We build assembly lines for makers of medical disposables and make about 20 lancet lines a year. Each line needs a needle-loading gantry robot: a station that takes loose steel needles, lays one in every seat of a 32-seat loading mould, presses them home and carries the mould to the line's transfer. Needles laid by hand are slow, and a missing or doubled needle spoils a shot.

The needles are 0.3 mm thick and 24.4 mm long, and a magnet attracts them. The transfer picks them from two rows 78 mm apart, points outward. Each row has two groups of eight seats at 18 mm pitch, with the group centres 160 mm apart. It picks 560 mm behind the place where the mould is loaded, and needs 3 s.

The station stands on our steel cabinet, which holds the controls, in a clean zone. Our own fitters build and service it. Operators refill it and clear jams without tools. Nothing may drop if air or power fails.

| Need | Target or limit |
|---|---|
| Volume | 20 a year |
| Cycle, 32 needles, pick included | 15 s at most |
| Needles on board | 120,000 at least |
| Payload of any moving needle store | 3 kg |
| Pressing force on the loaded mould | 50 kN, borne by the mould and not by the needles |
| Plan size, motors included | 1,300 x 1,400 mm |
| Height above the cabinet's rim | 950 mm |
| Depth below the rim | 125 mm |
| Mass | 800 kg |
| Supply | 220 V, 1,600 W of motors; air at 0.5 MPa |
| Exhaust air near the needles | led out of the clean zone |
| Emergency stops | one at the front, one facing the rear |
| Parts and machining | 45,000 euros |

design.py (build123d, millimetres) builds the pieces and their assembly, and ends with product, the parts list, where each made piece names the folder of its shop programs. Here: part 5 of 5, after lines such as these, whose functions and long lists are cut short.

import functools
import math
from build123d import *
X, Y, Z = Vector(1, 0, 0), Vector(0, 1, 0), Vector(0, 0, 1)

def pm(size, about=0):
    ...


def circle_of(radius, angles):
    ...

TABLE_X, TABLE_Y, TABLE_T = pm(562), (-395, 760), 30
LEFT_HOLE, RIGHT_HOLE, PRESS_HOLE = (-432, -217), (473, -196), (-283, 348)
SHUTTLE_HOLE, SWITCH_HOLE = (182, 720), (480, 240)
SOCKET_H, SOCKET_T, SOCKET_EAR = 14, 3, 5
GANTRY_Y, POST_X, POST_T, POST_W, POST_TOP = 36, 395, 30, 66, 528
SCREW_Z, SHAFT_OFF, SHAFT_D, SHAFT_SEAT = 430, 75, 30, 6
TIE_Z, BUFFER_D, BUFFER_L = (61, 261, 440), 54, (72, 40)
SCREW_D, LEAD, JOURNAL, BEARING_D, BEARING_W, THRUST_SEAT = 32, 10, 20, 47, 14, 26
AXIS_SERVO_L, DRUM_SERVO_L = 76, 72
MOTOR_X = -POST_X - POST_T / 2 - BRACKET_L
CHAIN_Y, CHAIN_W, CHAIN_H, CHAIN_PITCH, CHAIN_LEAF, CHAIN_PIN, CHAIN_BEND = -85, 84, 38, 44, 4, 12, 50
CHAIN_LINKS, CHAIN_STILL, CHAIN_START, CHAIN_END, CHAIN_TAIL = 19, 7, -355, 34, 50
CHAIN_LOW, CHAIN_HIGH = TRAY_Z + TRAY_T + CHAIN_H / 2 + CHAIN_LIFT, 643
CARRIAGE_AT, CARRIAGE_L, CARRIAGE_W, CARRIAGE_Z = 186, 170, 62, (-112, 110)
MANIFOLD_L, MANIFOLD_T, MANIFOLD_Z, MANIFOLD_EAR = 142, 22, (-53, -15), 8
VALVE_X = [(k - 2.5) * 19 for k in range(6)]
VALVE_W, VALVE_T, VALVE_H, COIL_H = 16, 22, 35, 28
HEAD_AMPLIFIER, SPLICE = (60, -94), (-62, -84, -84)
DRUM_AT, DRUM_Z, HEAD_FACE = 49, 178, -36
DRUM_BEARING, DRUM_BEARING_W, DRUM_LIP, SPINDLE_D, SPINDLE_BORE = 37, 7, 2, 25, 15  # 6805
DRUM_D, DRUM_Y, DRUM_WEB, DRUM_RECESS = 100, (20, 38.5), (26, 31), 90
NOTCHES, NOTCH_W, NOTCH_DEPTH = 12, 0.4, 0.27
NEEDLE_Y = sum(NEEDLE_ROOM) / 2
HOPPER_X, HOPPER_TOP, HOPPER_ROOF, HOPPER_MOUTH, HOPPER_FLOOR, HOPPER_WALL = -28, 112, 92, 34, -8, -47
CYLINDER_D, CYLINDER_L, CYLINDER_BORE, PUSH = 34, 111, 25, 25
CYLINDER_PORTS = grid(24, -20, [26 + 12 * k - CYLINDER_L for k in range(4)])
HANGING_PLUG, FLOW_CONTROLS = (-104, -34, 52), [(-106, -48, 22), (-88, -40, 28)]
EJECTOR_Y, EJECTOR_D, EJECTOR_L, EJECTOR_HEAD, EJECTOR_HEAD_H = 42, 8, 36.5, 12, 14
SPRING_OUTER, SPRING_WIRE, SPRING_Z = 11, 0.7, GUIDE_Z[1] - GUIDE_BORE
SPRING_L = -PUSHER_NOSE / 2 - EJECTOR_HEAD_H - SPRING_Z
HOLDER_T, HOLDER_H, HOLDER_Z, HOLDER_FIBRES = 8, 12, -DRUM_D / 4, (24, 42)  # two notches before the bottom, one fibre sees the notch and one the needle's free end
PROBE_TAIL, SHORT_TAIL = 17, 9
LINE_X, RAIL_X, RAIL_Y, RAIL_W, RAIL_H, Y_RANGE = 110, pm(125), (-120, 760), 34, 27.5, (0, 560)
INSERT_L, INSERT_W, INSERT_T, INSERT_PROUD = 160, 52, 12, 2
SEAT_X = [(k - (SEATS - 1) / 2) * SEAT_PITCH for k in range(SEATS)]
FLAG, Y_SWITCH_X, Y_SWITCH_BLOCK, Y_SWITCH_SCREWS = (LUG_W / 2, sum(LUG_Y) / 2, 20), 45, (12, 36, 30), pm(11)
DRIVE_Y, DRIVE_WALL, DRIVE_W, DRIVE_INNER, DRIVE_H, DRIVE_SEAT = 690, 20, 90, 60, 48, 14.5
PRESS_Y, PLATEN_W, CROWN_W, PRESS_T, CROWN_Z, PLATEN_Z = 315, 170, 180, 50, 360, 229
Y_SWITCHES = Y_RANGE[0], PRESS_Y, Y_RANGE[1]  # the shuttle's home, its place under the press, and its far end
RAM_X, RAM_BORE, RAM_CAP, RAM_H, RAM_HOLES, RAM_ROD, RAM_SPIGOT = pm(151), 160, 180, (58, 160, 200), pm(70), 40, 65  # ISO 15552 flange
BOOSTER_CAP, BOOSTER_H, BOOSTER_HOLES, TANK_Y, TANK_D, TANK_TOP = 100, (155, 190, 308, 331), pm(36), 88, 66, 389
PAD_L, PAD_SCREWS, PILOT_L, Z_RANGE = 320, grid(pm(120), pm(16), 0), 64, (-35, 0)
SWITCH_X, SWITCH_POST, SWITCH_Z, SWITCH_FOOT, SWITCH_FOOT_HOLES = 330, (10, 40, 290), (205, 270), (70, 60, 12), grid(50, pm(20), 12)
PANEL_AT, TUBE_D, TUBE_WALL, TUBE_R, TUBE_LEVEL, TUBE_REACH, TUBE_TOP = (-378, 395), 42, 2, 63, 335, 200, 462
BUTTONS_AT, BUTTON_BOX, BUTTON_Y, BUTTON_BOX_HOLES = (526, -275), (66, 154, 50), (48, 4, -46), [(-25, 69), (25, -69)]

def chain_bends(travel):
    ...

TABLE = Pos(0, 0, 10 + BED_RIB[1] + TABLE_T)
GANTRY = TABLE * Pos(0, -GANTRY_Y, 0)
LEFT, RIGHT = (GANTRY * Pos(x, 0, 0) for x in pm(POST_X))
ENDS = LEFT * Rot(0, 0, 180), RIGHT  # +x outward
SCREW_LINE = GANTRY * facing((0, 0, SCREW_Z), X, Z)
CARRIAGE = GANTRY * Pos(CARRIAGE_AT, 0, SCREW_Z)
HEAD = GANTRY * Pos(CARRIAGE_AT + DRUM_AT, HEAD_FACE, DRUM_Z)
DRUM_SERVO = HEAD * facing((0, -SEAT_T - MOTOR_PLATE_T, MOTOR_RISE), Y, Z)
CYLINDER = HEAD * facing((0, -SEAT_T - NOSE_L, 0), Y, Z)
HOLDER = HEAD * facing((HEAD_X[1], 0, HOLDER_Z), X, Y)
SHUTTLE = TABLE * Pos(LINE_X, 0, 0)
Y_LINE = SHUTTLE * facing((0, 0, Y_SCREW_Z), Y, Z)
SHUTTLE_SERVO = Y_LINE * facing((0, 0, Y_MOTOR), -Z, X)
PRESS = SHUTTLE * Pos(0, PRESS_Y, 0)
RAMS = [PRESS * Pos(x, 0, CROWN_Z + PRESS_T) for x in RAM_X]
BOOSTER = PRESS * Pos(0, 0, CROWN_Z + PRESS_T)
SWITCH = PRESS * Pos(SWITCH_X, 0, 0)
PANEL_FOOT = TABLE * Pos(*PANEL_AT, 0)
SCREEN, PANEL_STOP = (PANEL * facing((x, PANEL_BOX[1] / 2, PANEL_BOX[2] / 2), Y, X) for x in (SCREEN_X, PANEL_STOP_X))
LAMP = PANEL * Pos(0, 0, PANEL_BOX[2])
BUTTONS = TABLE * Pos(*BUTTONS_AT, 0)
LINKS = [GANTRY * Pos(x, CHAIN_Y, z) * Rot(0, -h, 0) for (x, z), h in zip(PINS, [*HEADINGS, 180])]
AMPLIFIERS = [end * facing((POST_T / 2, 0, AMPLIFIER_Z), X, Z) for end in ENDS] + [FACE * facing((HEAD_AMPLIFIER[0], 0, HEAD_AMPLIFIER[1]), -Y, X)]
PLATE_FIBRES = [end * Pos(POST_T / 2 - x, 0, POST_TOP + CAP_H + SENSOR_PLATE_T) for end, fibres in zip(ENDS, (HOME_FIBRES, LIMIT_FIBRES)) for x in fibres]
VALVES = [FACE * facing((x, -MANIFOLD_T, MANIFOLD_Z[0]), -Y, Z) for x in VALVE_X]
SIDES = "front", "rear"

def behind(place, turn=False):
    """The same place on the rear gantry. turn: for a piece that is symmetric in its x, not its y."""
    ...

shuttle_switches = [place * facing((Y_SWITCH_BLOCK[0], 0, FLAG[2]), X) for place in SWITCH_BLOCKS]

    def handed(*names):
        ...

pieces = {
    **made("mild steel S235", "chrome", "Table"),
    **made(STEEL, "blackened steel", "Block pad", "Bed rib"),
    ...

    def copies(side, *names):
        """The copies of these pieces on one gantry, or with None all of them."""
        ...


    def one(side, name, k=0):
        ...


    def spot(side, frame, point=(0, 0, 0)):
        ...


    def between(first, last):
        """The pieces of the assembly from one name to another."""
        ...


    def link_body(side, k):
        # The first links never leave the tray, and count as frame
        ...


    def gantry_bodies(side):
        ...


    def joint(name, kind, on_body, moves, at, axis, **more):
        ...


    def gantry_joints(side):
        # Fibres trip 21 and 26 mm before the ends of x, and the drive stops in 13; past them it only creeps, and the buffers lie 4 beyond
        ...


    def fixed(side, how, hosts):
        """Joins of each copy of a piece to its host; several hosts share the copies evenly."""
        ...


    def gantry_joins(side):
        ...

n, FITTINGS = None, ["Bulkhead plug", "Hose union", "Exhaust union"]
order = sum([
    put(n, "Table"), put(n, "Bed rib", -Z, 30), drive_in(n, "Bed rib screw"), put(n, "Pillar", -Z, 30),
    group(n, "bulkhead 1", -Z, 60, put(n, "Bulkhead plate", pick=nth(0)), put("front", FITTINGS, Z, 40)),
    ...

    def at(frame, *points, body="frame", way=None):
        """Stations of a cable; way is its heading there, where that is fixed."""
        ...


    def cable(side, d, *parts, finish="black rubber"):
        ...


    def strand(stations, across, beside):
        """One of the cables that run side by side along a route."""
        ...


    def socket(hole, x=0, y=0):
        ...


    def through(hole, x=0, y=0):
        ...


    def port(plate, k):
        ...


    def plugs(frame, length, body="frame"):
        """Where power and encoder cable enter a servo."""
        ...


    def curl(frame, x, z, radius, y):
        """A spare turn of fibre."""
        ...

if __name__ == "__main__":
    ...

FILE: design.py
    def gantry_cables(s):
        moving = functools.partial(at, CARRIAGE, body=f"{s} carriage")
        on_head = functools.partial(at, HEAD, body=f"{s} carriage")
        riser = through(LEFT_HOLE, 4, 3) + at(GANTRY, (-425, -155, 70), (-411, -104, 150), (-404, -88, 250), (-424, CHAIN_Y, 370), (-445, CHAIN_Y, 440))
        bend = at(GANTRY, (-448, CHAIN_Y, CHAIN_LOW - 40), way=Z) + at(GANTRY, (-408, CHAIN_Y, CHAIN_LOW), way=X)
        chain = sum((at(link, (CHAIN_PITCH / 2, 0, 0), body=link_body(s, k), way=X) for k, link in enumerate(LINKS[:-1]) if k == 0 or k >= CHAIN_STILL - 1), [])
        loop = (moving((-4, CHAIN_Y, CHAIN_HIGH - SCREW_Z), way=-X) + moving((-92, -104, 180), (-143, -146, 108), (-148, -149, 40), (-126, -122, -24)))
        power, coder, air, signals, exhaust = (port(0, k) + strand(riser + bend + chain + loop, *place)
                                               for k, *place in ((6, -4, -4), (7, 4, -4), (5, 4, 4), (4, -4, 4), (3, 0, 8)))
        splice = moving(SPLICE, way=X)
        drum_plugs, axis_plugs = plugs(DRUM_SERVO, DRUM_SERVO_L, f"{s} carriage"), plugs(SCREW_LINE * Pos(0, 0, MOTOR_X), AXIS_SERVO_L)
        lines = [
            cable(s, 20, riser), cable(s, 20, loop),  # spiral wrap
            cable(s, 7, power, moving((-88, -98, -72), (-45, -104, -96), (14, -128, -88)), drum_plugs[0]),
            cable(s, 7, coder, moving((-92, -92, -80), (-46, -114, -104), (10, -141, -88)), drum_plugs[1]),
            cable(s, 8, air[:-1], moving((-134, -104, -8)), moving((-MANIFOLD_L / 2 - 16, -CARRIAGE_W / 2 - 15, -38.5), way=X)),
            cable(s, 8, signals, moving((-104, -100, -60)), moving(Vector(SPLICE) - 5 * X, way=X), splice),
            cable(s, 4, exhaust[:-1], moving((-134, -110, 0), (-108, -68, -6), (-92, -48, 20)), moving((VALVE_X[0] - 22, -CARRIAGE_W / 2 - 12, 30), way=X)),
            cable(s, 3, splice, moving((-20, -66, -92)), at(AMPLIFIERS[2], (-32, 0, 15), body=f"{s} carriage", way=X)),
            cable(s, 6, port(0, 0), through(LEFT_HOLE, -12, -5), at(GANTRY, (-450, -160, 120), (-462, -128, 300), (-500, -96, 440), (-549, -64, 505)), axis_plugs[0]),
            cable(s, 6, port(0, 1), through(LEFT_HOLE, -13, 3), at(GANTRY, (-452, -153, 120), (-466, -122, 300), (-510, -92, 440), (-562, -60, 506)), axis_plugs[1]),
            cable(s, 4, port(0, 2), through(LEFT_HOLE, -4, -13), at(GANTRY, (-434, -164, 70), (-428, -110, 200), (-440, -68, 380), (-434, -48, 462)),
                  at(GANTRY, (-428, -20, 492), way=Y), at(AMPLIFIERS[0], (-32, 0, 15), way=X)),
        ]
        for k, valve in enumerate(VALVES):
            sleeve = moving((0.3 * VALVE_X[k], -94, -62), (0.8 * VALVE_X[k], -94, -26), way=Vector(0.5 * VALVE_X[k], 0, 36))
            coil = at(valve, (VALVE_H + 16, 0, VALVE_T + 2), body=f"{s} carriage", way=-Z)
            lines += [cable(s, 2, splice, moving((0.3 * VALVE_X[k] - 14, -90, -82), way=X + 0.3 * Z), sleeve, coil, finish="#8c1c26 plastic"), cable(s, 4.5, sleeve)]
        for k in range(3):  # the valves' common cores, with their spare length in a loop
            lines.append(cable(s, 2, moving(SPLICE, way=-X), moving((-101 + 2 * k, -90 - k, -58), way=Z), moving((-86, -92 - k, -43 - 2 * k), way=X),
                               moving((-71 - 2 * k, -94 - k, -58), way=-Z), moving((-54, -97, -76 + 2.5 * k), (-28, -96, -76 + 2.5 * k), way=X),
                               moving((0.3 * VALVE_X[2 + k], -94, -62), way=Z), finish="#2347b8 plastic"))
        # Each end of the cylinder has a tube that fills it and one that vents it; a loop of tube shuts the two spare outlets
        outlets = [moving((x, -CARRIAGE_W / 2 - 12, MANIFOLD_Z[0] - 8), way=-Z) for x in VALVE_X]
        hanging = [*FLOW_CONTROLS, (-96, -56, 26), (-80, -52, 30)]
        for k, ((x, y, z), inlet) in enumerate(zip(hanging, CYLINDER_PORTS)):
            lines.append(cable(s, 4, outlets[k], on_head((-68 + 4 * k, -22 - k, 150), (-72 + 2 * k, -34 - 2 * k, 108)), on_head((x, y, z + 26), (x, y, z - 2), way=-Z),
                               on_head((-62, inlet[2] - 8, -3 + 2 * k)), at(CYLINDER, inlet, body=f"{s} carriage", way=Y)))
        lines.append(cable(s, 4, outlets[4], moving((17, -60, -94), way=Vector(0, -1, -1.5)), moving((37, -72, -111), way=X), moving((57, -70, -86), way=Vector(0, 1, 1.5)), moving((VALVE_X[5], -CARRIAGE_W / 2 - 12, MANIFOLD_Z[0] - 8), way=Z)))
        x, y, z = HANGING_PLUG
        lines.append(cable(s, 4, moving((-98, -96, -62), (-66, -80, -112)), on_head((x, y, z + 42), (x, y, z + 37), (x, y, z + 2), way=-Z)))
        lines.append(cable(s, 4, on_head((x, y, z + 2), way=-Z), on_head((-98, -28, 12), (-56, -50, -6)), at(CYLINDER, (24, -10, -8), body=f"{s} carriage", way=Y)))
        # Optical fibres: each pair is drawn as one line
        for k, y in enumerate(HOLDER_FIBRES):
            lines.append(cable(s, 2.2, at(AMPLIFIERS[2], (40, 10 * k - 5, 15), body=f"{s} carriage", way=X), on_head((76, -12, 132 + 6 * k), (78, -8, 60)),
                               on_head((76, y, HOLDER_Z + 13), way=-Z), at(HOLDER, (y, 0, HOLDER_T + SHORT_TAIL), body=f"{s} carriage", way=-Z)))
        for k, (amplifier, head) in enumerate(zip((AMPLIFIERS[0], *AMPLIFIERS[:2]), PLATE_FIBRES)):
            spare = curl(ENDS[k // 2], (2, -34, -12)[k], (626, 612, 606)[k], (18, 22, 14)[k], (-8, 4, -2)[k])
            lines.append(cable(s, 2.2, at(amplifier, (40, (5, -5, 0)[k], 15), way=X), spare, at(head, (0, 0, PROBE_TAIL), way=-Z)))
        return lines

    tied = sum((at(RIGHT, (0, -POST_W / 2 - 6, z - 4), (0, -POST_W / 2 - 6, z + 2), way=Z) for z in TIE_Z), [])
    behind_press = [at(PRESS, (-398 + 9 * (k % 3), 44 + 9 * (k // 3), 200), (-345 + 9 * (k % 3), 130 + 9 * (k // 3), 360 - 9 * (k % 3))) for k in range(6)]
    hose_ends = [at(ram, (-60, 162, z - 50)) + at(ram, (0, RAM_CAP / 2 + 20, z), way=-Y) for ram in RAMS for z in (RAM_H[0] / 2, sum(RAM_H[1:]) / 2)]
    hose_ends += [at(BOOSTER, (-20, 165, 40), (85, 120, 200), (117, 48, 289)) + at(BOOSTER, (BOOSTER_CAP / 2 + 22, 0, BOOSTER_H[2] + 12), way=-X),
                  at(BOOSTER, (-30, 178, 30), (56, 150, 230), (60, TANK_Y + 14, TANK_TOP - 34)) + at(BOOSTER, (8, TANK_Y, TANK_TOP + 20), way=-X)]
    arm = [at(PANEL_FOOT, (0, y, z), way=way) for y, z, way in ((0, SOCKET_H - TABLE_T, Z), (0, TUBE_LEVEL - TUBE_R, Z), (TUBE_R, TUBE_LEVEL, Y),
                                                                (TUBE_REACH - TUBE_R, TUBE_LEVEL, Y), (TUBE_REACH, TUBE_LEVEL + TUBE_R, Z), (TUBE_REACH, TUBE_TOP + 5, Z))]
    cables = [
        *gantry_cables("front"), *gantry_cables("rear"),
        cable(n, 5, socket(RIGHT_HOLE, 4, 2), at(TABLE, (464, -176, 34), (428, -132, 36), (402, -92, 35)), tied[1:], at(RIGHT, (18, -33, 475), way=Vector(0.6, 0.6, 1)), at(AMPLIFIERS[1], (-32, 0, 15), way=X)),
        cable(n, 4.5, at(AMPLIFIERS[1], (-32, 0, 23), way=-X), at(RIGHT, (38, GANTRY_Y, 476)), at(behind(AMPLIFIERS[1]), (-32, 0, 23), way=X)),
        cable(n, 4, socket(RIGHT_HOLE, -12, -6)[:1], at(TABLE, (462, -206, 8)), at(BUTTONS, (-BUTTON_BOX[0] / 2 - 8, BUTTON_BOX[1] / 2 - 24, 25), way=X)),
        *[cable(n, 6, port(3, 3 + 2 * k), through(SHUTTLE_HOLE, 8 * k - 4), at(TABLE, (176 + 8 * k, 750, 70), (135 + 6 * k, 830 + 12 * k, 102)), plug)
          for k, plug in enumerate(plugs(SHUTTLE_SERVO, AXIS_SERVO_L))],
        *[cable(n, 3.5, port(3, 6 - 2 * k), through(SHUTTLE_HOLE, 10 - 4 * k, -9), at(SHUTTLE, (84 - 4 * k, 692, 12), (84 - 4 * k, FLAG[1] + y + 36, 2), way=-Y),
                at(switch, (0, 0, SHORT_TAIL), way=-Z)) for k, (y, switch) in enumerate(zip(Y_SWITCHES, shuttle_switches))],
        *[cable(n, 8, port(2, 2 * (k % 3) + k // 3), through(PRESS_HOLE, 9 * (k % 3 - 1), 9 * (k // 3) - 4), behind_press[k], end) for k, end in enumerate(hose_ends)],
        *[cable(n, 3.5, socket(SWITCH_HOLE, 5 * k), at(SWITCH, (30 + 5 * k, -28, 110)), at(SWITCH, (45 + 5 * k, -3, z - 19), way=Z),
                at(SWITCH, (SWITCH_POST[0] + PROBE_TAIL, 0, z), way=-X))
          for k, z in enumerate(SWITCH_Z)],
        cable(n, 7, *arm, at(SCREEN, (0, 0, -30), way=Z)),
        cable(n, 5, [(body, point - X * 8, way) for body, point, way in sum(arm, [])], at(LAMP, (0, 0, 0), way=Z)),
        cable(n, 5, [(body, point + X * 8, way) for body, point, way in sum(arm, [])], at(PANEL_STOP, (0, 0, -34), way=Z)),
    ]


    def both(**values):
        return {f"{side} {name}": v for side in SIDES for name, v in values.items()}

    def step_to(count, start, x):
        """The drums bring one more needle over the seat at x, at 3 m/s2, for the screws' inertia; the chains roll with the carriages."""
        travel, seconds = x - CARRIAGE_AT - DRUM_AT, round(2 * math.sqrt(abs(x - start) / 3000) + 0.005, 2)
        bends = {f"chain {k}": round(b - a, 2) for k, (a, b) in enumerate(zip(chain_bends(0), chain_bends(travel))) if CHAIN_STILL < k < CHAIN_LINKS - 1}
        return {"move": both(x=travel, drum=360 / NOTCHES * count, **bends), "seconds": seconds, "steady": True}

    lay = [{"move": both(pusher=PUSH), "seconds": 0.09}, {"move": both(pusher=0), "seconds": 0.09}]
    row = sorted((LINE_X + middle + x for middle in pm(INSERT_L / 2) for x in SEAT_X), reverse=True)
    show = sum(([step_to(k + 1, start, x), *lay] for k, (start, x) in enumerate(zip([CARRIAGE_AT + DRUM_AT, *row], row))), [])
    show += [{"move": {"shuttle": PRESS_Y}, "seconds": 1}, {"move": {"press": Z_RANGE[0]}, "seconds": 0.5}, {"move": {"press": 0}, "seconds": 0.5}]

    # These pairs are set true and screwed together first; their dowel holes are then reamed through both
    reamed_together = [
        *[[piece, "Head beam"] for piece in handed("Carriage", "Face plate", "Back plate")], *map(list, zip(handed("Face plate"), handed("Hopper"))),
        *map(list, zip(handed("Hopper"), handed("Hopper cover"))), ["Spindle", "Notched drum"], ["Table", "Drive housing"], ["Table", "Screw support"],
        ["Shuttle plate", "Nut bracket"], ["Platen", "Tool holder"], ["Tool holder", "Punch plate"],
    ]
    # The drum's rim runs true within the stripper's gap
    pilot_z, between_notches = sum(DRUM_WEB) / 2, circle_of(DRUM_D / 2, [180 / NOTCHES])[0]
    drum_bore, drum_seat = [SPINDLE_D / 2, 0, pilot_z], [0, SPINDLE_D * 0.75, DRUM_WEB[0]]
    true_running = {
        "Notched drum": {"datums": [drum_seat, drum_bore], "features": [{"at": drum_bore, "size": "H7"}, {"at": [*between_notches, pilot_z], "size": "h7", "position": 0.03}]},
        "Spindle": {"datums": [drum_seat, [0, SPINDLE_D / 2, DRUM_BEARING_W]], "features": [{"at": drum_bore, "size": "h7", "position": 0.03}]},
    }

    product = {
        "name": "Needle-loading gantry robot for safety lancets",
        "yearly": 20,
        "pieces": pieces,
        "bodies": {
            "frame": [], **gantry_bodies("front"), **gantry_bodies("rear"),
            "shuttle": copies(n, *between("Rail block", "Insert screw"), "Shuttle ball nut", "Shuttle nut screw"),
            "shuttle screw": copies(n, "Shuttle ball screw", "Support bearing inner ring", "Support circlip", "Drive bearing inner ring", *between("Drive collar", "Shuttle motor hub"), "Shuttle servo rotor"),
            "platen": copies(n, "Press piston rod", "Booster piston rod", *between("Platen", "Pad screw")),
        },
        "joins": [
            *gantry_joins("front"), *gantry_joins("rear"),
            *[[c, "Tail post-1", "glue"] for c in copies(n, "Tie mount")],
            *fixed(n, "press", {"Guide bush": "Platen", "Pilot pin": "Punch plate", "Tool dowel": "Platen", "Pilot bush": "Cavity plate", "Post dowel": "Foot", "Rail pin": "Table",
                                "Support dowel": "Table", "Drive housing dowel": "Table", "Block pin": "Shuttle plate", "Nut bracket dowel": "Nut bracket"}),
            *[[c, host, "press"] for name in ("Mould dowel", "Mould diamond pin") for c, host in zip(copies(n, name), ("Shuttle plate-1", "Mould base-1"))],
            *fixed(n, "glue", {"Seat magnet": "Mould insert", "Seating strip": "Seating pad"}),
            ["Shuttle buffer-1", "Screw support-1", "glue"], ["Shuttle buffer-2", "Drive cap-1", "glue"],
            ["Support bearing outer ring-1", "Screw support-1", "press"],
            ["Shuttle screw hub-1", "Shuttle ball screw-1", "clamp"], ["Shuttle motor hub-1", "Shuttle servo rotor-1", "clamp"],
        ],
        "joints": [
            *gantry_joints("front"), *gantry_joints("rear"),
            joint("shuttle", "slide", "frame", "shuttle", spot(n, SHUTTLE, (0, 0, RAIL_H)), Y, range=Y_RANGE),
            joint("shuttle screw", "hinge", "frame", "shuttle screw", spot(n, Y_LINE, (0, 0, DRIVE_Y)), Y),
            joint("press", "slide", "frame", "platen", spot(n, PRESS, (0, 0, PLATEN_Z)), Z, range=Z_RANGE, after={"shuttle": PRESS_Y}),
        ],
        "stops": [{"joint": "press", "at": Z_RANGE[0], "between": ["Seating pad-1", "Cavity plate-1"]}],
        "loops": [{"between": [link_body(s, CHAIN_LINKS - 1), f"{s} carriage"], "at": spot(s, LINKS[-1]), "axis": list(Y)} for s in SIDES],
        "couples": [
            *[{"follows": f"{s} screw", "drive": f"{s} x", "ratio": -360 / LEAD, "between": copies(s, "Ball screw", "Ball nut"), "unit": True} for s in SIDES],
            {"follows": "shuttle screw", "drive": "shuttle", "ratio": -360 / LEAD, "between": ["Shuttle ball screw-1", "Shuttle ball nut-1"], "unit": True},
            *[{"follows": f"{s} drum rotor", "drive": f"{s} drum", "between": copies(s, "Motor pulley", "Drum pulley"), "belt": one(s, "Drum belt")} for s in SIDES],
        ],
        "followers": [{"joint": f"{s} ejector", "between": copies(s, "Ejector", "Pusher"), "toward": 1} for s in SIDES],
        "springs": [{"copy": one(s, "Ejector spring"), "from": [f"{s} carriage", spot(s, HEAD, (0, EJECTOR_Y, SPRING_Z))],
                     "to": [f"{s} ejector", spot(s, HEAD, (0, EJECTOR_Y, SPRING_Z + SPRING_L))]} for s in SIDES],
        # Screws: 1.27 N m x 2 pi x 0.9 / 10 mm. Drums: 0.64 N m x 2 x 0.95. Cylinders: bore at 0.5 MPa, and at 0.6 for the peak
        "drives": [
            *[{"joint": f"{s} x", "by": copies(s, "Carriage servo", "Carriage servo rotor"), "rated": 718, "peak": 2150, "speed": 500} for s in SIDES],
            *[{"joint": f"{s} drum", "by": copies(s, "Drum servo", "Drum servo rotor"), "rated": 1.2, "peak": 3.6, "speed": 1800} for s in SIDES],
            *[{"joint": f"{s} pusher", "by": copies(s, "Pusher cylinder", "Pusher rod"), "rated": 245, "peak": 294, "speed": 300} for s in SIDES],
            {"joint": "shuttle", "by": ["Shuttle servo-1", "Shuttle servo rotor-1"], "rated": 718, "peak": 2150, "speed": 500},
            # One of the two cylinders is listed; with the other and the booster the press gives 50 kN. Its brake is the pilot check valves
            {"joint": "press", "by": ["Press cylinder head-1", "Press piston rod-1"], "rated": 10000, "peak": 12000, "speed": 100, "brake": True},
        ],
        # The payload is the store of needles, so the point lies in the hopper; the work is done at the ejector's tip
        "tools": [{"on": one(s, "Hopper"), "at": spot(s, HEAD, (-DRUM_D / 2 - 3, NEEDLE_Y, HOPPER_FLOOR)), "payload_kg": 3} for s in SIDES],
        "carries": [{"on": ["Cavity plate-1"], "newtons": 50000}],
        "tolerances": {**true_running, "together": reamed_together},
        "cables": cables,
        "order": order,
        "show": show,
        "stands": False, "mounted": ["Table-1", *copies(n, "Table screw")], "part_of": "lancet insert-moulding line",
        "spec": {"grams": 660000, "volts": 220, "watts": 1600},
    }
